**Solenoid right-angle vacuum valve, KF10, mains-operated**

**Who needs it and why**
- Builders and users of small pumping stands need to isolate a pump from a chamber or gauge.
- They have a mains relay, but no compressed air.
- If power fails, the valve must shut by itself.

**Fits into**
- Two ISO 2861 KF10 flanges at 90°, each face 30 mm from the crossing of the port axes. Standard KF10/16 clamps carry the valve in any attitude.
- 240 V AC, 50 or 60 Hz. It must open and stay open at 216 V, also when warm.

**Targets**
- Envelope without the lead: 170 mm along the end port's axis, 115 mm along the side port's axis, 50 mm wide.
- Mass: 0.9 kg at most.
- Pressure: 10⁻⁷ mbar to 1.5 bar absolute; tight against 1 bar across the seat from either port.
- Leakage: below 10⁻⁸ mbar l/s.
- Open passage: nowhere less than the area of KF10's nominal 10 mm bore.
- Opens or shuts within 100 ms.
- Power while held open, for days on end: 8 W at most.
- Life: 500,000 cycles.

**Environment and safety**
- Indoors, 10 to 40 °C; air and nitrogen.
- No grease, paint or plating on the vacuum side.
- All metal that can be touched is earthed; mains interference is fit for laboratories.
- Seals can be renewed with hand tools while the flanges stay clamped.

**Business**
- 2,000 a year.
- Works cost: €140 at most, with tooling written off over five years.
- We are a vacuum-components firm with machining, welding, cleaning, leak testing and assembly. Regular suppliers cover sheet metal, castings, forgings, plastics, rubber, springs, electronics, heat treatment and coatings.

## Design

Stations below run along the stem from the crossing of the port axes; sizes are in mm.

## What the spring and the magnet must overcome

1. **Closing force: 44 N.** The seat ring seals on a mean diameter of 14.5, or 165 mm². One bar under it lifts with 17 N. The moving parts weigh about 90 g, so attitude changes the force by only 0.9 N either way.
2. **Opening force: 67 N at the start, 83 N at the end.** With vacuum in both ports, air inside a 21 x 13 bellows presses the poppet shut with 0.1 N/mm² x 227 mm² = 23 N. Spring and bellows stiffness make up the rest.
3. **Stroke: 3.** The curtain round a 10 bore is π x 10 x 3 = 94 mm², against 79 mm² for the bore.

## Keeping the actuator out of the vacuum

4. **A bellows, not a sliding seal.** Over 500,000 cycles a shaft ring would rub for 500,000 x 6 mm = 3 km, and would want grease. An edge-welded 316L bellows fits in 15 of length. It is stretched 1 when shut and squeezed 2 when open.
5. **The body is milled from 6061-T6.** It holds about 43 cm³, so it weighs about 117 g. Stainless steel would add some 230 g and take the valve to about 0.94 kg, over the limit. Wrought bar also avoids a casting's pores in the vacuum wall.
6. **The chamber floor is the seat.** A 13 x 1.5 FKM ring sits in a dovetail 1.2 deep, so metal contact limits its squeeze to 20%. The dovetail holds it against pressure from either port. Poppet and collar each form one flank, so ordinary turning tools reach both. A slot across the nose vents the inner corner.
7. **Four M3 screws make the service joint.** The housing stands 0.1 off the body, so the screws clamp the bellows' top ring. Its 26 x 2 seal is squeezed 25%. Actuator, bellows and poppet come out together.

## Pulling hard, then holding on less than 8 W

8. **Two levels of current.** The armature is 14.8 across, or 172 mm². A pull of 100 N needs 1.2 T, and at 3.2 that takes about 3,080 ampere-turns for the working gap alone. The coil has 2,250 turns and 78 ohms; 1.7 A gives 3,825. Held at that current it would burn 1.7² x 78 = 225 W. A driver therefore gives full mains for about 35 ms, then chops it to 0.24 A: 0.24² x 78 = 4.5 W in the coil, and about 6.5 W in all.
9. **Soft iron round the coil.** Armature, flux washer, yoke and core are C10C, annealed after cutting and nickel plated. The flux washer faces the armature over 7.5, about twice the pole area, so the side gap costs little. A brass sleeve keeps the flux from bypassing the working gap.
10. **The poles are kept apart.** Remanence could hold closed poles together after switch-off. A striker on the armature lands on a polyurethane buffer instead, leaving 0.22 to 0.27 between the poles. Each set of iron is gauged and gets a buffer from a matching thickness class.

## Containing the landing blow

11. **A threaded ring clamps the iron.** The blow is estimated at up to 3.8 kN. At 30 N m the M33 x 0.75 ring gives about 30 / (0.2 x 0.033) = 4.5 kN of preload. The housing wall at the thread is 1.25 thick, or 134 mm², so the cold preload alone puts a mean 34 MPa on it. The blow and the thread's notches add to that, and warmth eases the preload.
12. **The housing is die cast in A380.** It sees no vacuum, so pores can't leak; in the threaded wall they cost strength, which its fatigue sum must include. Cut from square bar, over two thirds of the metal would become chips; the cost aim and 10,000 pieces over five years favour a die. Only fits, seats, threads and holes are machined.

## Finding room for the mains driver

13. **The driver lies along the back.** Its board is 103 x 33. In line, body, solenoid and board would take 123 + 103 = 226, against a limit of 170. Laid along the back, the board keeps the valve 153 long, and its 33 width stays within the 50 limit. The box ends 14.5 short of the end port's face, leaving room for the clamp.
14. **Covers are PC-ABS V0 mouldings with walls 2 thick.** Box and cover draw straight, which saves slides. The hood over the mains terminals has one slide, for the cable gland.
15. **Earth has two paths into the housing.** The lead's earth goes to a screw on the core, then through the retaining ring. That clamp eases as aluminium warms, so a sprung key pin also bonds core to housing. The top ring carries earth to the body. Cover and hood are screwed into plastic, where eight steel screws would stay unearthed; theirs are polyamide M3, in tapped bosses.

## Making

- **Body:** milled; flanges, chamber and seat turned.
- **Housing:** die cast with draft and machining stock, turned, drilled, powder coated with the fits masked.
- **Poppet, collar, top ring:** turned 316L, with weld lips where the bellows joins.
- **Bellows:** stamped diaphragms, edge-welded.
- **Stem:** turned 303, ground.
- **Iron:** turned; four lengths held to ±0.02, each called for on the inspection sheets.
- **Retaining ring:** turned brass. **Sleeve:** sawn brass tube, honed.
- **Spring:** coiled from 1.3 wire, 28 free, 17 fitted.
- **Bobbin and jacket:** moulded PA6-GF30 V0, the jacket over the finished winding. **Coil:** wound from enamelled copper and varnished.
- **Terminal base, cap, box, cover, hood:** injection moulded; six bosses in the box and two in the cover are then drilled out and tapped M3.
- **Buffer, label:** die cut. **Board:** etched and populated.
- **Bought:** O-rings, PTFE-lined bush, screws, washers, pins, rectifier, gland and nut.

## Assembly

1. Weld the bellows unit, leak test, clean, fit the seat ring.
2. Press in the bush. Screw stem to armature and pass it through.
3. Add the spring. Hold the poppet by its flats and turn the armature, so the bellows isn't twisted.
4. Insert flux washer with buffer, sleeve, yoke, moulded coil and core; drive in the key pin and tighten the ring.
5. Lay the bonnet ring in the body, lower the actuator, fit four screws.
6. Fit label, terminal base, earth screw and rectifier.
7. Fit box and board and connect all leads, then fit the cap; its screws enter from inside the box.
8. Slide cover and hood over the mains lead, screw them on, tighten the gland last. Test earth, insulation, function and leakage.

## Check against the brief

- **Ports:** met; KF10 at 90°, faces at 30.
- **Envelope:** met; 153 x 102 x 43 against 170 x 115 x 50, screw heads included.
- **Mass:** met; about 0.71 kg against 0.9.
- **Passage:** met, without margin; the 10 bore itself is the narrowest place, at 79 mm², so its tolerance must run upward only. The lift opens 94.
- **Vacuum side:** met; bare metal and FKM only.
- **Service:** met; a short hex key reaches the screws below the cap.
- **Pressure range, seat tightness, leakage:** to be tested.
- **Timing:** missed after a break shorter than about 0.4 s, when the valve may stay shut. Otherwise to be tested; opening is estimated at 12 to 18 ms.
- **Shutting when power fails:** to be tested. At 1.5 bar absolute 83 - 23 - 11 = 49 N shuts it; remanence at the smallest pole gap has to be worked out.
- **216 V, 50 and 60 Hz, 10 to 40 °C:** to be tested. A hot coil is estimated to hold 100 N against 83 N at the widest gap.
- **Holding power:** estimated at 6.5 W; to be tested.
- **Life:** missed as it stands; retaining ring and threaded wall aren't shown to last 500,000 blows. The rest is to be tested.
- **Earth:** met; body and housing are earthed, and the eight screws of cover and hood are polyamide. Whether these hold the hood against a pull on the lead has to be tested.
- **Interference:** to be tested.
- **Cost:** not costed; pieces, tooling and assembly have to be added up against €140. The cast housing and straight-draw mouldings serve it.

Weak spots, all still open:
- The driver has no current feedback; holding depends on the iron's anneal. The pull with the worst anneal has to be worked out against 83 N; if it falls short, the driver must hold with more current, within the 8 W. A first board goes on the bench.
- After a break shorter than about 0.4 s the valve may stay shut until switched again. The driver must be ready to give a new full pulse before the plunger can drop. How soon it drops has to be worked out, and with it a reset that is quicker still but ignores the mains' own zero crossings.
- The buffer may give 0.19, leaving only 0.03 at the smallest pole gap. Its lasting set must be worked out too; if that uses up the 0.03, the buffer must change.
- A rough estimate doubts the retaining ring from about 260 N and the housing from about 810 N. The wall stress above does not, and the two are not reconciled. Cycle a first valve and inspect the ring's notches. Before that, notched ring and threaded wall have to be worked out against the 4.5 kN of preload together with 500,000 blows of 3.8 kN; whichever fails must be thickened, at some cost in room and weight.
- Only two screws locate the box, and several screws near walls need a hand driver. The two must be worked out for a pull on the lead.
- Mouldings may sink over bosses and have some sharp inside corners; core out and round these before tools are cut.

## A doubtful ring and a missing pulse

The model that follows doesn't yet contain the changes for these two. Both hold up release, because the valve could break early or fail to open.

design.py (build123d, millimetres) builds the pieces and their assembly, and ends with product, the parts list, where each made piece names the folder of its shop programs. Its other words: bodies: what moves as one, the first standing still; joins: how the copies of a body hold; joints: a tree, each at 0 in the pose drawn; after: joints that move first; stops: copies that meet at the end of a range; springs: their two ends; cables: drawn only; order: each copy with the way it comes from, and how far; show: about six seconds of the product at work; stands: false if it is held, hung or bolted down; mounted: what a wall, door or bench holds; along: threaded on before the wire is fixed; in_place: wound, tied or threaded where it sits; yearly: how many are made in a year; spec: the ratings, loads, sizes and flows of such a product; harnesses: wires and cables with their ends, holds and runs, cut to length; tolerances: datums, sizes and fits that matter, by piece. Part 1 of 2:

FILE: design.py
"""Solenoid right-angle vacuum valve, KF10, 240 V AC: a spring shuts it, the coil opens it."""
from math import cos, radians, sin, tan

from build123d import *


# Stations (_Z) run along the stem, from the crossing of the port axes toward the cap.
# Flanges: ISO 2861 KF10; the necks suit the clamp that KF10 shares with KF16
KF_D, KF_RIM, KF_TAPER = 30, 3, 15
KF_RECESS_D, KF_RECESS_L, KF_EDGE = 12.2, 2.5, 0.2
PORT, NECK_D = 30, 18
# Body and its screws
BLOCK, FOOT_Z, JOINT_Z = 38, -18, 18.5
BOLT_PITCH, BOLT_D, WASHER_T = 31.5, 3, 0.4
BOLT_L, BOLT_CLEAR, TAP_L = 30, 3.4, 8
BORE_D, CHAMBER_D, SEAT_Z, STROKE = 10, 26, -8, 3
# O-rings (bore, cord), squeezed 20% at the seat and 25% at the bonnet, each to a metal stop
SEAT_RING, BONNET_RING = (13, 1.5), (26, 2)
DOVETAIL_W, DOVETAIL_L, DOVETAIL_LAND, DOVETAIL_ANGLE = 1.25, 1.2, 0.15, 30
MOUTH_R, SEAL_VENT = 0.12, 1
COLLAR_L, COLLAR_PLAY = 3.5, 0.04  # the dovetail is in two pieces
BONNET_GROOVE_D, BONNET_GROOVE_L = 31.2, 1.5
# Bellows unit; the housing stands off the body by the nip, so that its screws clamp the top ring
POPPET_D, POPPET_L, BELLOWS_D = 20, 8, 21
LIP_T, LIP_GROOVE = 0.3, 1
BELLOWS_BORE, POPPET_AF, BOSS_L, PILOT_D, PILOT_L = 13, 18, 8, 8.7, 5.5
REGISTER_D, TOP_RING_T, TOP_RING_DROP, TOP_RING_BORE, NIP = 34, 3, 3.5, 16, 0.1
# Stem, guide and spring
STEM_D, STEM_PLAY, BUSH_D, BUSH_L, BUSH_GRIP = 8, 0.03, 10, 8, 0.04
STEM_AF, FLAT_Z, FLAT_L, LEAD_IN, LEAD_IN_ANGLE = 7, 2, 4, 0.7, 15
STUD_D, STUD_L, STUD_TAP_L, RELIEF_D, RELIEF_L, RELIEF_R = 6, 8.5, 10, 4.7, 2, 0.6
SPRING_D, SPRING_WIRE, SPRING_SEAT_D, SPRING_Z = 11.6, 1.3, 12.2, 19.5
# Housing
BARREL_Z, BARREL_D, STEP_Z, WAIST_D, CORNER_R = 41, 37.5, 71, 35.5, 0.8
CAST_DRAFT = 0.5  # on the square base and the barrel
WEB_Z, WEB_T, VENT_D, VENT_R = 23, 4.5, 2, 10.5
POCKET_D, HUB_D, CORE_DRAFT = 29.5, 15.5, 4
END_Z, CAN_D, CAN_DRAFT = 93, 32, 1.2  # the solenoid's bore
LOCK_D, LOCK_THREAD_L, LOCK_RELIEF = 33, 5.5, 1.5
# A spring pin, tight in wall and keyway, keeps the core from turning and bonds the housing to it, hot or cold
KEY_Z, KEY_D, KEY_L, KEYWAY_Y = 84.5, 2.5, 5, 13
# Solenoid: it pulls in with about 100 N and holds with 145 N, against 67 N shut and 83 N open from spring, bellows and air
ARMATURE_Z, ARMATURE_D, ARMATURE_L, FLUTE_W, FLUTE_H, FLUTE_Z = 28.5, 14.8, 36, 2, 1, 5.5
# The armature's striker lands on the buffer, which gives under 0.2; the poles stay apart, so remanence can't hold them
# With plating and glue their gap is 0.22 to 0.27: each set of iron is gauged, and takes a buffer of the class that gives this
STRIKER_D, STRIKER_T, POLE_GAP, GAP_PLACE = 27, 3, 0.2, 0.02
BUFFER_D, BUFFER_BORE, BUFFER_T, BUFFER_SEAT_D, BUFFER_SEAT = 23, 16.5, 1.5, 24, 1
SLEEVE_D, SLEEVE_BORE, SLEEVE_SEAT, END_PLAY = 16, 15, 1.5, 0.4
FLUX_T, FLUX_BORE, YOKE_L, YOKE_BORE = 10, 15.3, 38, 28
CORE_FLANGE_T, CORE_HUB_D = 5, 28
LOCK_BORE, LOCK_T, NOTCH_W, NOTCH_H = 28.5, 4.5, 3, 2  # retaining ring
# Coil, moulded in with its bobbin and terminal pins
BOBBIN_TUBE_D, BOBBIN_BORE, CHEEK_T, COIL_D, JACKET_T = 18.2, 16.2, 1, 26.2, 0.8
BOBBIN_DRAFT, BOBBIN_BORE_DRAFT = 1, 0.6
PIN_D, PIN_L, PIN_PITCH, PIN_Y, PIN_BOSS_D, PIN_BOSS_L = 0.8, 17, 4, -11.1, 2.6, 3
TAIL_D, TAIL_SLOT, TOWER_W, TOWER_SLOT = 0.4, 1, 5, 5.6
# Label and cap
LABEL_Z, LABEL_W, LABEL_T, LABEL_WRAP = 72.5, 16.5, 0.1, 350
CAP_Z, CAP_D, CAP_L = 89.5, 43, 31.5
DOME_H, CAP_DRAFT, CAP_EDGE_R = 2, 2, 0.8
CAP_BACK_Y, CAP_FLANK = 24, 8  # two flat flanks run back from the round to the box
CAP_BOSS_L, WIRE_WAY_W, WIRE_WAY_Z = 7.5, 13, (99, 109)
# Terminal base under the cap, with the coil's rectifier and the earth screw
FLOOR_T, RIM_T, RIM_H, POSTS, PLAIN_WASHER_T = 3, 1.5, 4, [(-11, 2), (11, 2)], 0.5
RECTIFIER_AT, RECTIFIER_D, RECTIFIER_H, RECTIFIER_SEAT, LEG_PITCH, LEG_L = (10.5, 11.5), 9, 5.5, 1, 5.1, 4
EARTH_D, EARTH_WASHER_T, TAG_T, EARTH_SLOT_W, EARTH_SLOT_L = 4, 0.5, 0.8, 9.5, 12
# Driver box along the back of the valve: stations (_Z) along the stem, levels (_Y) behind it
BOX_Z, BOX_W, BOX_Y, SEAM_Y, RECESS_Z, BOX_DRAFT, POST_W = (-15.5, 120.5), 40, 19.5, 34, 87.5, 3.5, 8
BOX_SCREWS, BOX_TAP_L, CAP_SCREWS = [(25, -10.5), (25, 10.5)], 6, [(113.5, -6.5), (113.5, 6.5)]
TAPPING_D, TAPPING_HOLE, TAPPING_CLEAR, TAPPING_L, BOSS_D, PAD_D = 2.9, 2.4, 3.4, 9.5, 6, 8
# Its cover: two banks of ribs (first station, grooves), with bays for the screws beside them
COVER_Y, COVER_DRAFT, BANKS, RIB_PITCH, GROOVE_W, GROOVE_H = 47.5, 4.5, [(-5.7, 9), (73, 5)], 7.8, 2.4, 0.8
BAY_W, SPIGOT_T, SPIGOT_H = 7.5, 1, 1.2
# Hood over the mains terminals; two notches (station, width) in its back edge
HOOD_Z, HOOD_L, HOOD_W, HOOD_H, HOOD_R, HOOD_DRAFT = 98.5, 30, 41, 22, 3, 4.5
HOOD_NOTCHES, HOOD_NOTCH_L, HOOD_NOTCH_H = [(103.5, 3.5), (89.5, 1.5)], 3.5, 0.6
HOOD_SCREWS, HOOD_SCREW_L, HOOD_TAP_L, HATCH_W = [(HOOD_Z, -15), (HOOD_Z, 15)], 30, 9, 21.5
GLAND_Y, GLAND_D, CABLE_D, NUT_AF, NUT_T = 58.5, 12, 5.7, 17, 5
BOARD_Z, BOARD_W, BOARD_Y, BOARD_T, BOARD_HOLE = (-6, 97), 33, 29.5, 1.6, 3.2
TONGUE_Z, TONGUE_W, TONGUE_R, BOARD_SCREWS, BOARD_REST = 63, 22.6, 1, [(-1, -10.5), (79.5, 7)], (10.5, 10.5)
FUSE_AT, FUSE_HOLE = (71.75, -4.5), 2.7  # the fuse holder's middle hole
# Mouldings
WALL, INNER_R, MOULD_PLAY, DRAFT, RIB_DRAFT = 2, 1, 0.25, 1, 0.6
# Throughout
EDGE, ROOT_R, PLAY = 0.3, 0.5, 0.1
PITCH = {BOLT_D: 0.5, EARTH_D: 0.7, STUD_D: 1, GLAND_D: 1.5, LOCK_D: 0.75}
VOLTS, HOLD_AMPS = 240, 0.24


def lean(length, angle):
    return length * tan(radians(angle))


HOUSING_Z = JOINT_Z + NIP
POPPET_HEAD_L = POPPET_L - LIP_T - LIP_GROOVE
SPIGOT_L = TOP_RING_DROP - LIP_T - LIP_GROOVE
BOBBIN_L = YOKE_L - END_PLAY
SLEEVE_L, JACKET_D = BOBBIN_L + SLEEVE_SEAT, COIL_D + 2 * JACKET_T
CHEEK_TOP = BOBBIN_L - JACKET_T
COIL_FOOT, COIL_TOP = JACKET_T + CHEEK_T, CHEEK_TOP - CHEEK_T
WINDOW = [(COIL_D / 2, COIL_FOOT - (COIL_D - BOBBIN_TUBE_D) / 2 * tan(radians(BOBBIN_DRAFT))),
          (BOBBIN_TUBE_D / 2, COIL_FOOT), (BOBBIN_TUBE_D / 2, BOBBIN_L / 2)]
TAIL_SLOT_Y = -BOBBIN_TUBE_D / 2 - EDGE
PINS = [(x * PIN_PITCH / 2, PIN_Y) for x in (-1, 1)]
BELLOWS_Z = SEAT_Z + POPPET_L
BELLOWS_L = JOINT_Z - TOP_RING_DROP - BELLOWS_Z
STEM_Z = BELLOWS_Z + BOSS_L
SPRING_FOOT_Z = STEM_Z - PILOT_L
SPRING_L = SPRING_Z - SPRING_FOOT_Z
SHANK_D, STEM_L = STEM_D - STEM_PLAY, ARMATURE_Z - STEM_Z
IRON_D = CAN_D - PLAY
BUFFER_R, YOKE_R = (BUFFER_D + BUFFER_BORE) / 4, (IRON_D + YOKE_BORE) / 4
BUFFER_Z = ARMATURE_Z + STRIKER_T + STROKE
SHOULDER_Z = BUFFER_Z + BUFFER_T - BUFFER_SEAT
YOKE_Z = SHOULDER_Z + FLUX_T
CORE_Z = YOKE_Z + YOKE_L
POLE_D, POLE_L, HEAD_L = SLEEVE_BORE - PLAY, CORE_Z - ARMATURE_Z - ARMATURE_L - STROKE - POLE_GAP, END_Z - CORE_Z
FLOOR_Z = END_Z + FLOOR_T
BANK_Z = [(z, z + grooves * RIB_PITCH) for z, grooves in BANKS]
BAY_Z = [(BOX_Z[0] - POST_W, BANK_Z[0][0]), (BANK_Z[0][1], BANK_Z[1][0]), (BANK_Z[1][1], BOX_Z[1] + POST_W)]
MIDDLE_Z = sum(BAY_Z[1]) / 2
POST_Z = [(z - half, z + half) for z, half in ((BOX_Z[0], POST_W), (MIDDLE_Z, POST_W / 2), (BOX_Z[1], POST_W))]
COVER_SCREWS = [(z, side * (BOX_W - POST_W) / 2) for z in (BOX_Z[0] + POST_W / 2, BOX_Z[1] - POST_W / 2, MIDDLE_Z) for side in (-1, 1)]
FLANGE_Y, PAD_Y = SEAM_Y + WALL, BLOCK / 2 - lean(BOX_SCREWS[0][0] - HOUSING_Z, CAST_DRAFT)
HATCH_L = HOOD_L - 2 * (WALL + MOULD_PLAY + SPIGOT_T)
GLAND = Location((HOOD_Z - HOOD_L / 2 + lean(GLAND_Y - COVER_Y, HOOD_DRAFT), 0, GLAND_Y), (0, HOOD_DRAFT - 90, 0))
LEGS = {name: (RECTIFIER_AT[0] + x * LEG_PITCH / 2, RECTIFIER_AT[1] + y * LEG_PITCH / 2)
        for name, x, y in (("minus", -1, -1), ("plus", 1, 1), ("ac1", -1, 1), ("ac2", 1, -1))}
KF_BACK = KF_RIM + (KF_D - NECK_D) / 2 * tan(radians(KF_TAPER))
UNDERCUT = 2 * (DOVETAIL_L - DOVETAIL_LAND) * tan(radians(DOVETAIL_ANGLE))
MOUTH_IN, MOUTH_OUT = sum(SEAT_RING) - DOVETAIL_W, sum(SEAT_RING) + DOVETAIL_W
ROOT_IN, ROOT_OUT = MOUTH_IN - UNDERCUT, MOUTH_OUT + UNDERCUT
BOLTS = [(x * BOLT_PITCH / 2, y * BOLT_PITCH / 2) for x, y in ((1, 1), (-1, 1), (-1, -1), (1, -1))]
UP = (Align.CENTER, Align.CENTER, Align.MIN)
CUT = Mode.SUBTRACT


def disc(d, z0, z1, mode=Mode.ADD, at=((0, 0),), draft=0):
    """A round boss or hole along Z, d across at z0; with draft it narrows toward z1."""
    with Locations(*[Plane((x, y, z0), (1, 0, 0), (0, 0, z1 - z0)) for x, y in at]):
        length = abs(z1 - z0)
        if draft:
            Cone(d / 2, d / 2 - lean(length, draft), length, align=UP, mode=mode)
        else:
            Cylinder(d / 2, length, align=UP, mode=mode)


def half_section(*points):
    """A sketch of (radius, z) corners, to be revolved about Z."""
    with BuildSketch(Plane.XZ) as sketch:
        Polygon(*points, align=None)
    return sketch.sketch


def rims(builder, *circles):
    """The round edges at each (diameter, z)."""
    return [e for e in builder.edges().filter_by(GeomType.CIRCLE) for d, z in circles
            if abs(2 * e.radius - d) < 0.01 and abs(e.arc_center.Z - z) < 0.01]


def flats(across, z0, z1):
    """Two flats for a spanner."""
    with Locations(*[(x * across, 0, z0) for x in (-1, 1)]):
        Box(across, across, z1 - z0, align=UP, mode=CUT)


def tube(d, bore, length):
    with BuildPart() as p:
        disc(d, 0, length)
        disc(bore, 0, length, CUT)
    return p.part


def make_body():
    with BuildPart() as neck:
        revolve(half_section((0, -PORT), (KF_D / 2, -PORT), (KF_D / 2, KF_RIM - PORT),
                             (NECK_D / 2, KF_BACK - PORT), (NECK_D / 2, FOOT_Z), (0, FOOT_Z)))
        disc(KF_RECESS_D, -PORT, KF_RECESS_L - PORT, CUT)
        chamfer(rims(neck, (KF_D, -PORT), (KF_RECESS_D, -PORT)), KF_EDGE)
    with BuildPart() as p:
        with BuildSketch(Plane.XY.offset(FOOT_Z)):
            Rectangle(BLOCK, BLOCK)
        extrude(amount=JOINT_Z - FOOT_Z)
        add(neck.part)
        add(neck.part, rotation=(-90, 0, 0))
        disc(CHAMBER_D, SEAT_Z, JOINT_Z, CUT)  # its floor is the seat
        disc(BONNET_GROOVE_D, JOINT_Z - BONNET_GROOVE_L, JOINT_Z, CUT)
        disc(BORE_D, -PORT, SEAT_Z, CUT)
        with BuildSketch(Plane.XZ):
            Circle(KF_RECESS_D / 2)
        extrude(amount=PORT, mode=CUT)
        disc(BOLT_D, JOINT_Z - TAP_L, JOINT_Z, CUT, BOLTS)
    return p.part


def housing_casting():
    """The die-cast form, cored from both ends to a web."""
    with BuildPart() as p:
        with BuildSketch(Plane.XY.offset(HOUSING_Z)):
            RectangleRounded(BLOCK, BLOCK, CORNER_R)
        extrude(amount=BARREL_Z - HOUSING_Z, taper=CAST_DRAFT)
        disc(BARREL_D, BARREL_Z, END_Z, draft=CAST_DRAFT)
        disc(POCKET_D, HOUSING_Z, WEB_Z, CUT, draft=CORE_DRAFT)
        disc(CAN_D - EDGE, END_Z, WEB_Z + WEB_T, CUT, draft=CAN_DRAFT)
        disc(HUB_D, WEB_Z, HOUSING_Z, draft=CORE_DRAFT)
        fillet([e for e in p.edges().filter_by(GeomType.CIRCLE)
                if round(e.arc_center.Z, 2) in (WEB_Z, WEB_Z + WEB_T)], CORNER_R)
    return p.part


def make_housing():
    with BuildPart() as p:
        add(housing_casting())
        disc(BLOCK, STEP_Z, END_Z, CUT)
        disc(WAIST_D, STEP_Z, END_Z)
        disc(REGISTER_D, HOUSING_Z, JOINT_Z + TOP_RING_T, CUT)
        disc(HUB_D, WEB_Z, HOUSING_Z, draft=CORE_DRAFT)
        disc(SPRING_SEAT_D, HOUSING_Z, SPRING_Z, CUT)
        disc(BUSH_D, SPRING_Z, SHOULDER_Z, CUT)
        disc(BUSH_D, SPRING_Z + LEAD_IN, SPRING_Z, CUT, draft=-LEAD_IN_ANGLE)
        disc(CAN_D, SHOULDER_Z, END_Z, CUT)
        disc(LOCK_D, END_Z - LOCK_THREAD_L - LOCK_RELIEF, END_Z, CUT)
        disc(BOLT_CLEAR, HOUSING_Z, BARREL_Z, CUT, BOLTS)
        disc(VENT_D, WEB_Z, SHOULDER_Z, CUT, [(0, VENT_R)])
        with Locations(Plane((0, 0, KEY_Z), z_dir=(0, 1, 0))):
            Cylinder(KEY_D / 2, WAIST_D, align=UP, mode=CUT)
        with BuildSketch(Plane.ZX.offset(PAD_Y - BOX_TAP_L)):
            with Locations(*BOX_SCREWS):
                Circle(BOLT_D / 2)
        extrude(amount=BLOCK, mode=CUT)
    return p.part


def make_poppet():
    """Its nose is the inner flank of the dovetail that keeps the seat ring in against pressure from either port."""
    with BuildPart() as p:
        revolve(half_section((0, 0), (MOUTH_IN / 2, 0), (MOUTH_IN / 2, DOVETAIL_LAND), (ROOT_IN / 2, DOVETAIL_L), (0, DOVETAIL_L)))
        fillet(rims(p, (MOUTH_IN, 0)), MOUTH_R)
        Box(POPPET_D, SEAL_VENT, SEAL_VENT, align=UP, mode=CUT)  # vents the dovetail's inner corner
        disc(ROOT_OUT - COLLAR_PLAY, DOVETAIL_L, COLLAR_L)
        disc(POPPET_D, COLLAR_L, POPPET_HEAD_L)
        flats(POPPET_AF, COLLAR_L, POPPET_HEAD_L)
        disc(BELLOWS_D - 2 * LIP_GROOVE, POPPET_HEAD_L, POPPET_L)
        disc(BELLOWS_D, POPPET_L - LIP_T, POPPET_L)  # weld lip
        disc(SPRING_D, POPPET_L, POPPET_L + BOSS_L - PILOT_L)  # spring seat
        disc(PILOT_D, POPPET_L, POPPET_L + BOSS_L)
        disc(STUD_D, POPPET_L + BOSS_L - STUD_TAP_L, POPPET_L + BOSS_L, CUT)
    return p.part


def make_seal_collar():
    """The dovetail's outer flank."""
    with BuildPart() as p:
        revolve(half_section((MOUTH_OUT / 2, 0), (POPPET_D / 2, 0), (POPPET_D / 2, COLLAR_L), (ROOT_OUT / 2, COLLAR_L),
                             (ROOT_OUT / 2, DOVETAIL_L), (MOUTH_OUT / 2, DOVETAIL_LAND)))
        chamfer(rims(p, (POPPET_D, 0)), EDGE)
        fillet(rims(p, (MOUTH_OUT, 0)), MOUTH_R)
    return p.part


def make_bellows():
    return tube(BELLOWS_D, BELLOWS_BORE, BELLOWS_L)  # the room of its folds


def make_top_ring():
    with BuildPart() as p:
        disc(REGISTER_D - PLAY, 0, TOP_RING_T)
        disc(CHAMBER_D - PLAY, -SPIGOT_L, 0)
        disc(BELLOWS_D - 2 * LIP_GROOVE, -TOP_RING_DROP, 0)
        disc(BELLOWS_D, -TOP_RING_DROP, LIP_T - TOP_RING_DROP)  # weld lip
        chamfer(rims(p, (REGISTER_D - PLAY, TOP_RING_T), (CHAMBER_D - PLAY, -SPIGOT_L)), EDGE)
        disc(TOP_RING_BORE, -TOP_RING_DROP, TOP_RING_T, CUT)
    return p.part


def make_stem():
    """Each stud is screwed home to its shoulder with 2 N m and locking compound."""
    with BuildPart() as p:
        disc(SHANK_D, LEAD_IN, STEM_L / 2)
        disc(SHANK_D, LEAD_IN, 0, draft=LEAD_IN_ANGLE)
        disc(RELIEF_D, -RELIEF_L, 0)
        disc(STUD_D, -STUD_L, -RELIEF_L)
        fillet(rims(p, (RELIEF_D, 0), (RELIEF_D, -RELIEF_L)), RELIEF_R)
        chamfer(rims(p, (STUD_D, -STUD_L)), (STUD_D - RELIEF_D) / 2)
        mirror(about=Plane.XY.offset(STEM_L / 2))
        flats(STEM_AF, FLAT_Z, FLAT_Z + FLAT_L)
    return p.part


def make_spring():
    return tube(SPRING_D, SPRING_D - 2 * SPRING_WIRE, SPRING_L)


def make_armature():
    with BuildPart() as p:
        disc(STRIKER_D, 0, STRIKER_T)
        disc(ARMATURE_D, 0, ARMATURE_L)
        fillet(rims(p, (ARMATURE_D, STRIKER_T)), ROOT_R)
        chamfer(rims(p, (ARMATURE_D, ARMATURE_L)), EDGE)
        disc(STUD_D, 0, STUD_TAP_L, CUT)
        with BuildSketch():  # notches for a tubular peg spanner, which reaches them down the housing's bore
            with PolarLocations(STRIKER_D / 2, 2):
                SlotOverall(2 * NOTCH_H, NOTCH_W)
        extrude(amount=STRIKER_T, mode=CUT)
        with BuildSketch(Plane.XZ.offset(-ARMATURE_D / 2)):  # the flute vents the working gap
            SlotCenterPoint((0, ARMATURE_L), (0, FLUTE_Z), FLUTE_W)
        extrude(amount=FLUTE_H, mode=CUT)
    return p.part


def make_buffer():
    return tube(BUFFER_D, BUFFER_BORE, BUFFER_T)


def make_flux_washer():
    with BuildPart() as p:
        disc(IRON_D, 0, FLUX_T)
        chamfer(rims(p, (IRON_D, 0)), EDGE)
        disc(FLUX_BORE, 0, FLUX_T, CUT)
        disc(BUFFER_SEAT_D, 0, BUFFER_SEAT, CUT)
        disc(SLEEVE_D + PLAY, FLUX_T - SLEEVE_SEAT, FLUX_T, CUT)
    return p.part


def make_sleeve():
    return tube(SLEEVE_D, SLEEVE_BORE, SLEEVE_L)


def make_yoke():
    return tube(IRON_D, YOKE_BORE, YOKE_L)


def make_core():
    with BuildPart() as p:
        disc(IRON_D, 0, CORE_FLANGE_T)
        disc(CORE_HUB_D, 0, HEAD_L)
        disc(POLE_D, -POLE_L, 0)
        chamfer(rims(p, (POLE_D, -POLE_L), (CORE_HUB_D, HEAD_L)), EDGE)
        disc(EARTH_D, HEAD_L - TAP_L, HEAD_L, CUT)
        disc(BOLT_D, 0, HEAD_L, CUT, POSTS)
        with BuildSketch():  # keyway, and the slot for the coil's tower
            SlotCenterPoint((0, IRON_D / 2), (0, KEYWAY_Y), KEY_D)
            with Locations((0, PIN_Y + TOWER_SLOT / 2)):
                RectangleRounded(PIN_PITCH + TOWER_SLOT, IRON_D, TOWER_SLOT / 2, align=(Align.CENTER, Align.MAX))
        extrude(amount=HEAD_L, mode=CUT)
    return p.part


def make_retaining_ring():
    with BuildPart() as p:
        add(tube(LOCK_D, LOCK_BORE, LOCK_T))
        chamfer(rims(p, (LOCK_D, 0)), 2 * EDGE)
        with Locations((0, 0, LOCK_T - NOTCH_H)):  # for a peg spanner
            Box(BLOCK, NOTCH_W, NOTCH_H, align=UP, mode=CUT)
    return p.part


def make_bobbin():
    middle = BOBBIN_L / 2
    with BuildPart() as p:
        revolve(half_section((BOBBIN_BORE / 2, middle), (BOBBIN_BORE / 2 + lean(middle, BOBBIN_BORE_DRAFT), 0),
                             (BOBBIN_TUBE_D / 2 - PLAY, 0), (BOBBIN_TUBE_D / 2, JACKET_T), (COIL_D / 2, JACKET_T), *WINDOW))
        fillet(rims(p, (BOBBIN_TUBE_D, COIL_FOOT)), EDGE)
        fillet(rims(p, (COIL_D, JACKET_T)), JACKET_T / 2)  # the jacket's inside corner
        mirror(about=Plane.XY.offset(middle))
        with Locations((0, TAIL_SLOT_Y, COIL_TOP)):  # start and finish leave by this slot without crossing the layers
            Box(TAIL_SLOT, COIL_D, CHEEK_T, align=(Align.CENTER, Align.MAX, Align.MIN), mode=CUT)
        disc(PIN_BOSS_D, CHEEK_TOP, CHEEK_TOP + PIN_BOSS_L, at=PINS, draft=BOBBIN_DRAFT)
        disc(PIN_D, CHEEK_TOP, CHEEK_TOP + PIN_BOSS_L, CUT, PINS)
    return p.part


def make_coil():
    """The winding; its two skeined tails are wrapped round the pins and soldered."""
    wrap_z = CHEEK_TOP + PIN_BOSS_L
    with BuildPart() as p:
        revolve(half_section((COIL_D / 2, BOBBIN_L / 2), *WINDOW))
        fillet(rims(p, (BOBBIN_TUBE_D, COIL_FOOT)), EDGE)
        mirror(about=Plane.XY.offset(BOBBIN_L / 2))
        for y, pin in zip((TAIL_SLOT_Y - EDGE, EDGE - COIL_D / 2), PINS):
            with BuildLine() as tail:
                FilletPolyline((0, y, COIL_TOP - EDGE), (0, y, wrap_z + PIN_D), (*pin, wrap_z + PIN_D), radius=ROOT_R)
            with BuildSketch(Plane(tail.line @ 0)):
                Circle(TAIL_D / 2)
            sweep()
        disc(2 * PIN_D, wrap_z, wrap_z + 2 * PIN_D, at=PINS)
        disc(PIN_D, wrap_z, wrap_z + 2 * PIN_D, CUT, PINS)
    return p.part


def wound_bobbin():
    with BuildPart() as p:
        add([make_bobbin(), make_coil()])
        disc(PIN_D, CHEEK_TOP, CHEEK_TOP + PIN_L, at=PINS)
    return p.part


def jacket_outside():
    """Its tower insulates the pins where they pass the core."""
    with BuildPart() as p:
        add(tube(JACKET_D, BOBBIN_TUBE_D - 2 * PLAY, BOBBIN_L))
        fillet(rims(p, (JACKET_D, 0), (JACKET_D, BOBBIN_L)), 1.5 * JACKET_T)
        with BuildSketch(Plane((0, PIN_Y, COIL_TOP))):
            SlotCenterToCenter(PIN_PITCH, TOWER_W)
        extrude(amount=FLOOR_Z - YOKE_Z - COIL_TOP, taper=BOBBIN_DRAFT)
    return p.part


def make_coil_jacket():
    """Moulded over the winding and round both cheeks, so that no air path leads from the copper to the earthed iron."""
    with BuildPart() as p:
        add(jacket_outside())
        add(wound_bobbin(), mode=CUT)
    return p.part


def level_edges(builder, *levels):
    """The edges of the flat faces at those heights."""
    return [e for f in builder.faces().filter_by(Plane.XY) for z in levels if abs(f.center().Z - z) < 0.01 for e in f.edges()]


def cap_outline(z, inset):
    """The cap's drafted outline at z, set in by inset: a round, two flanks and a back, which is trimmed square outside."""
    inset += lean(z - CAP_Z, CAP_DRAFT)
    r, back = CAP_D / 2 - inset, CAP_BACK_Y + (ROOT_R - inset if inset else WALL + INNER_R)
    x, y = r * cos(radians(CAP_FLANK)), r * sin(radians(CAP_FLANK))
    corner = x - lean(back - y, CAP_FLANK)
    with BuildSketch(Plane.XY.offset(z)) as sketch:
        with BuildLine():
            ThreePointArc((-x, y), (0, -r), (x, y))
            FilletPolyline((x, y), (corner, back), (-corner, back), (-x, y), radius=WALL + ROOT_R)
        make_face()
    return sketch.sketch


def cap_form(inset):
    """The cap's outside, or with a wall's inset its hollow."""
    top = CAP_Z + CAP_L - inset
    r = CAP_D / 2 - lean(CAP_L, CAP_DRAFT) - CAP_EDGE_R - inset
    ball = (r ** 2 + DOME_H ** 2) / (2 * DOME_H)
    with BuildPart() as p:
        with Locations((0, 0, top + DOME_H - ball)):
            Sphere(ball, rotation=(0, 90, 0))
        split(bisect_by=Plane.XY.offset(top))
        extrude(cap_outline(CAP_Z, inset), top - CAP_Z, taper=CAP_DRAFT)
        fillet(p.faces().filter_by(Plane.XY).sort_by(Axis.Z)[-1].outer_wire().edges(), CAP_EDGE_R)
        split(bisect_by=Plane.ZX.offset(CAP_BACK_Y), keep=Keep.BOTTOM)
    return p.part


def cap_hollow():
    with BuildPart() as p:
        add(cap_form(WALL))
        with BuildSketch(Plane.XY.offset(CAP_SCREWS[0][0] - BOSS_D / 2)):  # screw bosses
            with Locations(*[(x, CAP_BACK_Y) for _, x in CAP_SCREWS]):
                RectangleRounded(BOSS_D, 2 * CAP_BOSS_L, INNER_R)
        extrude(amount=CAP_L, taper=-DRAFT, mode=CUT)
    return p.part


def make_cap():
    """It slides over the terminal base and is screwed to the box from inside; the leads pass the slot in its back."""
    with BuildPart() as p:
        add(cap_form(0))
        add(cap_hollow(), mode=CUT)
        with BuildSketch(Plane.ZX.offset(CAP_BACK_Y)):
            with Locations(*CAP_SCREWS):
                Circle(TAPPING_HOLE / 2)
        extrude(amount=-CAP_BOSS_L - INNER_R, mode=CUT)
        with BuildSketch(Plane.ZX.offset(CAP_BACK_Y)):
            with Locations(*[(z + TAPPING_HOLE + WALL, x) for z, x in CAP_SCREWS]):  # these core the bosses out
                Circle(BOSS_D / 4)
            with Locations((CAP_Z, 0)):
                RectangleRounded(2 * (WIRE_WAY_Z[1] - CAP_Z), WIRE_WAY_W, INNER_R)
        extrude(amount=WALL - CAP_BOSS_L, taper=DRAFT, mode=CUT)
    return p.part


def make_terminal_base():
    inset = WALL + MOULD_PLAY
    with BuildPart() as p:
        extrude(cap_outline(END_Z, inset), FLOOR_T + RIM_H, taper=CAP_DRAFT)  # its rim centres the cap
        extrude(cap_outline(FLOOR_Z + RIM_H, inset + RIM_T), -RIM_H, taper=DRAFT, mode=CUT)
        fillet(level_edges(p, FLOOR_Z), ROOT_R)
        with Locations((0, CAP_BACK_Y - MOULD_PLAY, END_Z)):  # this tongue shuts the cap's slot
            Box(WIRE_WAY_W - 2 * MOULD_PLAY, inset, FLOOR_T, align=(Align.CENTER, Align.MAX, Align.MIN))
        disc(RECTIFIER_D + 2 * PLAY, FLOOR_Z - RECTIFIER_SEAT, FLOOR_Z, CUT, [RECTIFIER_AT])
        disc(BOLT_CLEAR, END_Z, FLOOR_Z, CUT, POSTS)
        with BuildSketch(Plane.XY.offset(END_Z)):  # for the earth tag on the core, and for the coil's tower
            SlotCenterPoint((0, EARTH_SLOT_L / 2), (0, EARTH_SLOT_L), EARTH_SLOT_W)
            with Locations((0, PIN_Y)):
                SlotCenterToCenter(PIN_PITCH, TOWER_SLOT)
        extrude(amount=FLOOR_T, mode=CUT)
    return p.part


# Box, board, cover and hood are drawn with the stations along X and the levels along Z
def box_outline(level, inset, r, bays=(), bay_w=0, bay_inset=0):
    """The box's outline at a level, set in by inset, less a pair of bays between each two stations; corners of radius r."""
    with BuildSketch(Plane.XY.offset(level)) as sketch:
        with Locations((sum(BOX_Z) / 2, 0)):
            Rectangle(BOX_Z[1] - BOX_Z[0] - 2 * inset, BOX_W - 2 * inset)
        for z0, z1 in bays:
            with Locations(*[((z0 + z1) / 2, side * BOX_W / 2) for side in (-1, 1)]):
                Rectangle(z1 - z0 + 2 * bay_inset, 2 * (bay_w + bay_inset), mode=CUT)
        if r:
            fillet(sketch.vertices(), r)
    return sketch.sketch


def cap_recess(wall):
    """Steps the box's floor back, where the cap meets it."""
    with BuildSketch(Plane((RECESS_Z - wall, 0, CAP_BACK_Y + wall))) as step:
        Rectangle(2 * CAP_L, 2 * BOX_W, align=(Align.MIN, Align.CENTER))
    extrude(step.sketch, -CAP_BACK_Y, taper=-DRAFT, mode=CUT)


def box_outside():
    with BuildPart() as p:
        extrude(box_outline(SEAM_Y, 0, 0), BOX_Y - SEAM_Y, taper=BOX_DRAFT)
        with BuildSketch(Plane.XY.offset(SEAM_Y)):  # the corner posts step out of the leaning walls
            with Locations(*COVER_SCREWS[:4]):
                Rectangle(POST_W, POST_W)
        extrude(amount=BOX_Y - SEAM_Y, taper=RIB_DRAFT)
        cap_recess(0)
        disc(PAD_D, PAD_Y, BOX_Y, at=BOX_SCREWS)
    return p.part


def make_driver_box():
    floor, recess = BOX_Y + WALL, CAP_BACK_Y + WALL
    with BuildPart() as room:
        extrude(box_outline(SEAM_Y, WALL, WALL, POST_Z, POST_W, -INNER_R), floor - SEAM_Y, taper=BOX_DRAFT)
        cap_recess(WALL)
        disc(BOSS_D, BOARD_Y, floor, CUT, [*BOARD_SCREWS, BOARD_REST], draft=-RIB_DRAFT)
        fillet(level_edges(room, floor), INNER_R)
        fillet([e for e in level_edges(room, recess) if e.center().X > RECESS_Z], INNER_R)
    with BuildPart() as p:
        add(box_outside())
        add(room.part, mode=CUT)
        for z, x in COVER_SCREWS:
            disc(TAPPING_HOLE, SEAM_Y, floor if z < RECESS_Z else recess - ROOT_R, CUT, [(z, x)], RIB_DRAFT)
        disc(BOLT_D, SEAM_Y, SEAM_Y - TAP_L, CUT, COVER_SCREWS)  # drilled out and tapped
        disc(TAPPING_HOLE, BOARD_Y, floor - ROOT_R, CUT, [*BOARD_SCREWS, BOARD_REST], RIB_DRAFT)
        disc(BOLT_CLEAR, PAD_Y, floor, CUT, BOX_SCREWS)
        disc(TAPPING_CLEAR, CAP_BACK_Y, recess, CUT, CAP_SCREWS)
        with BuildSketch(Plane((sum(WIRE_WAY_Z) / 2, 0, CAP_BACK_Y))):
            RectangleRounded(WIRE_WAY_Z[1] - WIRE_WAY_Z[0], WIRE_WAY_W, INNER_R)
        extrude(amount=WALL, taper=-DRAFT, mode=CUT)
    return p.part


def hood_bosses(level):
    """The bosses for the hood's screws, which run out to the side walls."""
    with BuildSketch(Plane.XY.offset(level)) as sketch:
        for z, x in HOOD_SCREWS:
            SlotCenterPoint((z, 2 * x), (z, x), BOSS_D)
    return sketch.sketch


def cover_outside():
    with BuildPart() as p:
        extrude(box_outline(SEAM_Y, 0, 0), WALL)
        extrude(box_outline(FLANGE_Y, 0, 0), COVER_Y - GROOVE_H - FLANGE_Y, taper=COVER_DRAFT)
        with BuildSketch(Plane.XY.offset(FLANGE_Y)):  # ribs
            for z, grooves in BANKS:
                with Locations((z + grooves * RIB_PITCH / 2, 0)):
                    Rectangle(grooves * RIB_PITCH, BOX_W)
                    with GridLocations(RIB_PITCH, 0, grooves, 1):
                        Rectangle(GROOVE_W, BOX_W, mode=CUT)
        extrude(amount=COVER_Y - FLANGE_Y, taper=RIB_DRAFT)
        with BuildSketch(Plane((HOOD_Z, 0, COVER_Y))):  # the hood's seat
            Rectangle(HOOD_L - WALL, HOOD_W - WALL - INNER_R)
        extrude(amount=-GROOVE_H)
        with BuildSketch(Plane.XY.offset(FLANGE_Y)):
            for z0, z1 in BAY_Z:
                with Locations(*[((z0 + z1) / 2, side * BOX_W / 2) for side in (-1, 1)]):
                    RectangleRounded(z1 - z0, 2 * BAY_W, INNER_R)
        extrude(amount=COVER_Y - FLANGE_Y, taper=-DRAFT, mode=CUT)
        with BuildSketch(Plane((HOOD_Z, 0, COVER_Y))):  # this spigot enters the hood
            RectangleRounded(HATCH_L + 2 * SPIGOT_T, HATCH_W + 2 * SPIGOT_T, INNER_R + SPIGOT_T)
        extrude(amount=SPIGOT_H)
        disc(TAPPING_CLEAR, SEAM_Y, FLANGE_Y, CUT, COVER_SCREWS)
        disc(TAPPING_HOLE, COVER_Y, FLANGE_Y + ROOT_R, CUT, HOOD_SCREWS, RIB_DRAFT)
        disc(BOLT_D, COVER_Y, COVER_Y - HOOD_TAP_L, CUT, HOOD_SCREWS)  # drilled out and tapped
        with BuildSketch(Plane((HOOD_Z, 0, COVER_Y + SPIGOT_H))):  # a screwdriver reaches the terminals through this hatch
            RectangleRounded(HATCH_L, HATCH_W, INNER_R)
        extrude(amount=-SPIGOT_H - GROOVE_H - WALL, taper=DRAFT, mode=CUT)
    return p.part


def make_box_cover():
    ceiling, inset, foot = COVER_Y - GROOVE_H - WALL, WALL + MOULD_PLAY, SEAM_Y - SPIGOT_H
    with BuildPart() as room:
        extrude(box_outline(ceiling, inset + SPIGOT_T + PLAY, WALL, BAY_Z, BAY_W, WALL), foot - ceiling, taper=-RIB_DRAFT)
        fillet(level_edges(room, ceiling), INNER_R)
        extrude(hood_bosses(SEAM_Y + ROOT_R), ceiling - SEAM_Y, taper=-RIB_DRAFT, mode=CUT)
    with BuildPart() as p:
        add(cover_outside())
        extrude(box_outline(foot, inset, WALL, BAY_Z, BAY_W, ROOT_R), SPIGOT_H)  # its spigot enters the box
        add(room.part, mode=CUT)
    return p.part


def hood_form(inset):
    """The hood's outside, or with a wall's inset its hollow."""
    with BuildPart() as p:
        with BuildSketch(Plane((HOOD_Z, 0, COVER_Y))):
            RectangleRounded(HOOD_L - 2 * inset, HOOD_W - 2 * inset, HOOD_R - inset / 4)
        extrude(amount=HOOD_H - inset, taper=HOOD_DRAFT)
        fillet(level_edges(p, COVER_Y + HOOD_H - inset), ROOT_R if inset else CAP_EDGE_R)
        if inset:
            extrude(hood_bosses(COVER_Y), HOOD_H, taper=-RIB_DRAFT, mode=CUT)
    return p.part


def make_terminal_hood():
    back = COVER_Y + HOOD_H
    with BuildPart() as p:
        add(hood_form(0))
        add(hood_form(WALL), mode=CUT)
        disc(TAPPING_CLEAR, back, COVER_Y, CUT, HOOD_SCREWS, draft=-RIB_DRAFT)
        with BuildSketch(Plane.XY.offset(back - HOOD_NOTCH_L)):
            for z, width in HOOD_NOTCHES:
                with Locations((z, HOOD_W / 2)):
                    Rectangle(width, 2 * (lean(HOOD_H - HOOD_NOTCH_L, HOOD_DRAFT) + HOOD_NOTCH_H))
        extrude(amount=HOOD_NOTCH_L, taper=-HOOD_DRAFT, mode=CUT)
        with Locations((GLAND * Pos(0, 0, -WALL / 2)).position):
            Cylinder(GLAND_D / 2 + MOULD_PLAY, 2 * WALL, rotation=(0, 90, 0), mode=CUT)
    return p.part


def make_driver_board():
    with BuildPart() as p:
        with BuildSketch() as outline:
            with Locations((BOARD_Z[0], 0)):
                Rectangle(TONGUE_Z - BOARD_Z[0], BOARD_W, align=(Align.MIN, Align.CENTER))
                Rectangle(BOARD_Z[1] - BOARD_Z[0], TONGUE_W, align=(Align.MIN, Align.CENTER))
            fillet(outline.vertices(), TONGUE_R)
        extrude(amount=BOARD_T)
        disc(BOARD_HOLE, 0, BOARD_T, CUT, BOARD_SCREWS)
        disc(FUSE_HOLE, 0, BOARD_T, CUT, [FUSE_AT])
    return p.part


def make_label():
    with BuildPart() as p:
        with BuildSketch(Plane.YZ.rotated((0, 0, (360 - LABEL_WRAP) / 2))):
            with Locations((WAIST_D / 2, 0)):
                Rectangle(LABEL_T, LABEL_W, align=Align.MIN)
        revolve(revolution_arc=LABEL_WRAP)
    return p.part


# Bought parts
def make_o_ring(bore, cord):
    with BuildPart() as p:
        Torus((bore + cord) / 2, cord / 2)  # drawn round, into the faces that squeeze it
    return p.part


def make_body_screw():
    with BuildPart() as p:
        disc(5.5, 0, 3)
        chamfer(rims(p, (5.5, 3)), EDGE)
        disc(BOLT_D, -BOLT_L, 0)
        with BuildSketch(Plane.XY.offset(3)):  # socket and knurl
            RegularPolygon(2.5 / 2, 6, major_radius=False)
            with PolarLocations(5.5 / 2, 30):
                Rectangle(0.2, 0.2, rotation=45)
        extrude(amount=-2, mode=CUT)
    return p.part


def make_pan_screw(d, length, head_d, head_h):
    with BuildPart() as p:
        disc(head_d, 0, head_h)
        fillet(rims(p, (head_d, head_h)), head_h / 2)
        disc(d, -length, 0)
        with BuildSketch(Plane.XY.offset(head_h)):
            Rectangle(d, d / 5)
            Rectangle(d / 5, d)
        extrude(amount=-d / 2, mode=CUT)
    return p.part


def make_coil_pin():
    with BuildPart() as p:
        disc(PIN_D, 0, PIN_L)
    return p.part


def make_tapping_screw(length):
    with BuildPart() as p:
        add(make_pan_screw(TAPPING_D, length - 2.3, 5.5, 2.4))
        disc(TAPPING_D, 2.3 - length, -length, draft=26)
    return p.part


def make_rectifier():
    with BuildPart() as p:
        disc(RECTIFIER_D, 0, RECTIFIER_H)
        with GridLocations(LEG_PITCH, LEG_PITCH, 2, 2):
            Cylinder(PIN_D / 2, RECTIFIER_H + LEG_L, align=UP)
    return p.part


def make_nut(d, across_flats, length):
    with BuildPart() as p:
        with BuildSketch():
            RegularPolygon(across_flats / 2, 6, major_radius=False, rotation=30)
            Circle(d / 2, mode=CUT)
        extrude(amount=length)
    return p.part


def make_gland():
    with BuildPart() as p:
        with BuildSketch():
            RegularPolygon(15 / 2, 6, major_radius=False)
        extrude(amount=3.5)
        disc(GLAND_D, -8, 5.5)
        disc(16.8, 5.5, 22)
        chamfer(rims(p, (16.8, 22)), 2.4)
        disc(CABLE_D, -8, 22, CUT)
    return p.part


POSE = Location((0, 0, CAP_D / 2), (0, -90, 0))
CAPWARD, PORTWARD, BACKWARD = [-1, 0, 0], [1, 0, 0], [0, 1, 0]


def at(z=0, x=0, y=0):
    return POSE * Location((x, y, z))


def point(z, x=0, y=0):
    return [round(v, 3) for v in at(z, x, y).position]


def on_box(level=0, z=0, x=0):
    return POSE * Plane.ZX.location * Location((z, x, level))


def on_gland(out):
    """A point on the gland's axis, so far out from the hood."""
    return [round(v, 3) for v in (on_box() * GLAND * Pos(0, 0, out)).position]


def thread(male, d, z0, z1, x=0, y=0):
    return {"male": male, "d": d, "pitch": PITCH[d], "from": [x, y, z0], "to": [x, y, z1]}


def put(*copies, way=CAPWARD, travel=70):
    return {"put": list(copies), "from": way, "travel": travel}


def from_back(piece, count=1):
    return put(*[f"{piece}-{n + 1}" for n in range(count)], way=BACKWARD)


def rectifier_leg(name):
    return {"on": "Rectifier-1", "by": "solder", "at": point(LEG_Z, *LEGS[name]), "out": CAPWARD}

if __name__ == "__main__":
    screw, washer = make_body_screw(), tube(6, 3.2, WASHER_T)  # lock washers are drawn without their teeth
    pan_screw, plain_washer = make_pan_screw(BOLT_D, 8, 5.6, 2.4), tube(7, 3.2, PLAIN_WASHER_T)
    coil_pin, tapping_screw, hood_screw = make_coil_pin(), make_tapping_screw(TAPPING_L), make_pan_screw(BOLT_D, HOOD_SCREW_L, 5.6, 2.4)
    key_pin = tube(KEY_D + BUSH_GRIP, 1.5, KEY_L)  # drawn without its slit
    assembly = Compound(children=[
        at() * make_body(),  # Body-1
        at() * make_housing(),  # Housing-1
        at(SEAT_Z) * make_poppet(),  # Poppet-1
        at(SEAT_Z) * make_seal_collar(),  # Seal collar-1
        at(SEAT_Z + DOVETAIL_L / 2) * make_o_ring(*SEAT_RING),  # Seat O-ring-1
        at(BELLOWS_Z) * make_bellows(),  # Bellows-1
        at(JOINT_Z) * make_top_ring(),  # Top ring-1
        at(JOINT_Z - BONNET_GROOVE_L / 2) * make_o_ring(*BONNET_RING),  # Bonnet O-ring-1
        at(STEM_Z) * make_stem(),  # Stem-1
        at(SPRING_FOOT_Z) * make_spring(),  # Spring-1
        at(SPRING_Z) * tube(BUSH_D + BUSH_GRIP, STEM_D, BUSH_L),  # Guide bush-1
        at(ARMATURE_Z) * make_armature(),  # Armature-1
        at(BUFFER_Z) * make_buffer(),  # Buffer-1
        at(SHOULDER_Z) * make_flux_washer(),  # Flux washer-1
        at(YOKE_Z - SLEEVE_SEAT) * make_sleeve(),  # Sleeve-1
        at(YOKE_Z) * make_bobbin(),  # Bobbin-1
        *[at(YOKE_Z + CHEEK_TOP, *xy) * coil_pin for xy in PINS],  # Terminal pin
        at(YOKE_Z) * make_coil(),  # Coil-1
        at(YOKE_Z) * make_coil_jacket(),  # Coil jacket-1
        at(YOKE_Z) * make_yoke(),  # Yoke-1
        at(CORE_Z) * make_core(),  # Core-1
        at(KEY_Z, 0, WAIST_D / 2 - PLAY) * Rot(90, 0, 0) * key_pin,  # Key pin-1
        at(CORE_Z + CORE_FLANGE_T) * make_retaining_ring(),  # Retaining ring-1
        at() * make_terminal_base(),  # Terminal base-1
        at(FLOOR_Z - RECTIFIER_SEAT, *RECTIFIER_AT) * make_rectifier(),  # Rectifier-1
        at(END_Z) * tube(8, 4.3, EARTH_WASHER_T),  # Earth lock washer-1
        at(END_Z + EARTH_WASHER_T + TAG_T) * make_pan_screw(EARTH_D, 8, 8, 3.1),  # Earth screw-1
        *[at(FLOOR_Z, *xy) * plain_washer for xy in POSTS],  # Base washer
        *[at(FLOOR_Z + PLAIN_WASHER_T, *xy) * pan_screw for xy in POSTS],  # Base screw
        on_box() * make_driver_box(),  # Driver box-1
        *[on_box(BOX_Y + WALL, *xy) * plain_washer for xy in BOX_SCREWS],  # Box washer
        *[on_box(BOX_Y + WALL + PLAIN_WASHER_T, *xy) * pan_screw for xy in BOX_SCREWS],  # Box screw
        on_box(BOARD_Y) * make_driver_board(),  # Driver board-1
        *[on_box(BOARD_Y + BOARD_T, *xy) * tapping_screw for xy in BOARD_SCREWS],  # Board screw
        at() * make_cap(),  # Cap-1
        *[on_box(CAP_BACK_Y + WALL, *xy) * tapping_screw for xy in CAP_SCREWS],  # Cap screw
        on_box() * make_box_cover(),  # Box cover-1
        *[on_box(FLANGE_Y, *xy) * pan_screw for xy in COVER_SCREWS],  # Cover screw
        on_box() * make_terminal_hood(),  # Terminal hood-1
        *[on_box(COVER_Y + HOOD_H, *xy) * hood_screw for xy in HOOD_SCREWS],  # Hood screw
        on_box() * GLAND * make_gland(),  # Cable gland-1
        on_box() * GLAND * Pos(0, 0, -WALL - NUT_T) * make_nut(GLAND_D, NUT_AF, NUT_T),  # Gland nut-1
        at(LABEL_Z) * make_label(),  # Label-1
        *[at(BARREL_Z, *xy) * washer for xy in BOLTS],  # Washer
        *[at(BARREL_Z + WASHER_T, *xy) * screw for xy in BOLTS],  # Body screw
    ])

IRON = "cold-heading steel C10C"  # low in carbon, and magnetically soft once annealed
TAPPING_SCREW = {"bought": f"TAPPING {TAPPING_D}x{TAPPING_L}", "finish": "blackened steel"}
OUT_OF_HOOD, INTO_HOOD = ([way * cos(radians(HOOD_DRAFT)), way * sin(radians(HOOD_DRAFT)), 0] for way in (1, -1))
LEG_Z, WAY_Z, UNDER_BOARD_Y = FLOOR_Z - RECTIFIER_SEAT + RECTIFIER_H + LEG_L, sum(WIRE_WAY_Z) / 2, CAP_BACK_Y + WALL + 1
WETTED = ["Body-1", "Poppet-1", "Seal collar-1", "Bellows-1", "Top ring-1", "Seat O-ring-1", "Bonnet O-ring-1"]
product = {
    "name": "Solenoid right-angle vacuum valve KF10",
    "yearly": 2000,
    "pieces": {
        "Body": {"folder": "body", "material": "aluminium 6061-T6", "finish": "aluminium"},
        "Housing": {"folder": "housing", "material": "aluminium A380", "finish": "black paint",
                    "threads": [thread(False, LOCK_D, END_Z, END_Z - LOCK_THREAD_L)]},
        "Poppet": {"folder": "poppet", "material": "stainless steel 316L", "finish": "stainless steel",
                   "threads": [thread(False, STUD_D, POPPET_L + BOSS_L, POPPET_L + BOSS_L - STUD_TAP_L)]},
        "Bellows": {"folder": "bellows", "material": "stainless steel 316L", "finish": "stainless steel"},
        "Top ring": {"folder": "top_ring", "material": "stainless steel 316L", "finish": "stainless steel"},
        "Stem": {"folder": "stem", "material": "stainless steel 303", "finish": "stainless steel",
                 "threads": [thread(True, STUD_D, -RELIEF_L, -STUD_L),
                             thread(True, STUD_D, STEM_L + RELIEF_L, STEM_L + STUD_L)]},
        "Spring": {"folder": "spring", "material": "spring steel", "finish": "blackened steel"},
        "Armature": {"folder": "armature", "material": IRON, "finish": "nickel",
                     "threads": [thread(False, STUD_D, 0, STUD_TAP_L)]},
        "Flux washer": {"folder": "flux_washer", "material": IRON, "finish": "nickel"},
        "Sleeve": {"folder": "sleeve", "material": "brass C260", "finish": "brass"},
        "Bobbin": {"folder": "bobbin", "material": "PA6-GF30 V0", "finish": "white plastic"},
        "Coil": {"folder": "coil", "material": "copper winding", "finish": "copper"},
        "Yoke": {"folder": "yoke", "material": IRON, "finish": "nickel"},
        "Core": {"folder": "core", "material": IRON, "finish": "nickel"},
        "Buffer": {"folder": "buffer", "material": "rubber PU", "finish": "black rubber"},  # 95 Shore A
        "Retaining ring": {"folder": "retaining_ring", "material": "brass C360", "finish": "brass",
                           "threads": [thread(True, LOCK_D, LOCK_T, 0)]},
        "Terminal base": {"folder": "terminal_base", "material": "PC-ABS V0", "finish": "black plastic"},
        "Driver board": {"folder": "driver_board", "material": "FR4", "finish": "green plastic"},
        "Cap": {"folder": "cap", "material": "PC-ABS V0", "finish": "black plastic"},
        "Driver box": {"folder": "driver_box", "material": "PC-ABS V0", "finish": "black plastic"},
        "Box cover": {"folder": "box_cover", "material": "PC-ABS V0", "finish": "black plastic"},
        "Terminal hood": {"folder": "terminal_hood", "material": "PC-ABS V0", "finish": "black plastic"},
        "Label": {"folder": "label", "material": "polyester film", "finish": "aluminium"},  # metallised
        "Seal collar": {"folder": "seal_collar", "material": "stainless steel 316L", "finish": "stainless steel"},
        "Coil jacket": {"folder": "coil_jacket", "material": "PA6-GF30 V0", "finish": "black plastic"},
        "Terminal pin": {"bought": "solder terminal pin 0.8 x 17, tinned brass", "material": "brass C260", "finish": "tin"},
        "Key pin": {"bought": "slotted spring pin 2.5 x 5, ISO 8752", "material": "spring steel", "finish": "blackened steel"},
        "Seat O-ring": {"bought": "O-ring 13 x 1.5, FKM 60 Shore A", "material": "rubber FKM", "finish": "black rubber"},
        "Bonnet O-ring": {"bought": "ORING 26x2", "material": "rubber FKM"},
        "Guide bush": {"bought": "wrapped plain bush 8 x 10 x 8, PTFE-lined bronze, ISO 3547",
                       "material": "phosphor bronze", "finish": "bronze"},
        "Body screw": {"bought": "ISO4762 M3x30", "material": "stainless steel 304", "finish": "stainless steel"},
        "Washer": {"bought": "serrated lock washer M3, DIN 6798 J", "material": "stainless steel 304", "finish": "stainless steel"},
        "Cap screw": TAPPING_SCREW,
        "Board screw": TAPPING_SCREW,
        # These two can be touched and sit in plastic, where steel would have no earth
        "Cover screw": {"bought": "ISO7045 M3x8", "material": "PA6", "finish": "black plastic"},
        "Hood screw": {"bought": f"ISO7045 M3x{HOOD_SCREW_L}", "material": "PA6", "finish": "black plastic"},
        "Base screw": {"bought": "ISO7045 M3x8"},
        "Box screw": {"bought": "ISO7045 M3x8"},
        "Earth screw": {"bought": "ISO7045 M4x8"},
        "Earth lock washer": {"bought": "serrated lock washer M4, DIN 6798 A", "material": "spring steel", "finish": "zinc steel"},
        "Base washer": {"bought": "ISO7089 M3"},
        "Box washer": {"bought": "ISO7089 M3"},
        "Rectifier": {"bought": "fast-recovery bridge rectifier 800 V 2 A, round WOB case, leads cropped", "finish": "black plastic", "grams": 1.1},
        "Gland nut": {"bought": "nylon lock nut for a cable gland M12 x 1.5", "material": "PA6", "finish": "black plastic",
                      "threads": [thread(False, GLAND_D, 0, NUT_T)]},
        "Cable gland": {"bought": "GLAND M12", "finish": "black plastic"},
    },
    "bodies": {"frame": ["Body-1"], "plunger": ["Poppet-1", "Seal collar-1", "Seat O-ring-1", "Stem-1", "Armature-1"]},
    "joins": [["Bellows-1", "Top ring-1", "weld"],  # by laser; its moving end is welded to the poppet's lip too
              ["Seal collar-1", "Poppet-1", "weld"],  # laser stitches, so that the gap behind it is vented
              ["Guide bush-1", "Housing-1", "press"], ["Key pin-1", "Housing-1", "press"],
              ["Buffer-1", "Flux washer-1", "glue"],  # a film of cyanoacrylate; it is captive round the armature even without it
              ["Coil-1", "Bobbin-1", "glue"],  # varnish
              *[[copy, f"Terminal pin-{n}", join] for n in (1, 2) for copy, join in (("Bobbin-1", "overmould"), ("Coil-1", "solder"))],
              *[["Coil jacket-1", insert, "overmould"] for insert in ("Bobbin-1", "Coil-1", "Terminal pin-1", "Terminal pin-2")],
              ["Coil jacket-1", "Flux washer-1", "glue"],  # silicone, so that it doesn't shake in its end play
              ["Rectifier-1", "Terminal base-1", "glue"],  # neutral-cure silicone, in its seat
              ["Label-1", "Housing-1", "glue"]],
    "joints": [{"name": "lift", "type": "slide", "on": "frame", "moves": "plunger",
                "at": point(SPRING_Z), "axis": CAPWARD, "range": [0, STROKE]}],
    "stops": [{"joint": "lift", "at": 0, "between": ["Poppet-1", "Body-1"]},
              {"joint": "lift", "at": STROKE, "between": ["Armature-1", "Buffer-1"]}],
    "springs": [{"copy": "Spring-1", "from": ["plunger", point(SPRING_FOOT_Z)], "to": ["frame", point(SPRING_Z)]},
                {"copy": "Bellows-1", "from": ["plunger", point(BELLOWS_Z)], "to": ["frame", point(BELLOWS_Z + BELLOWS_L)]}],
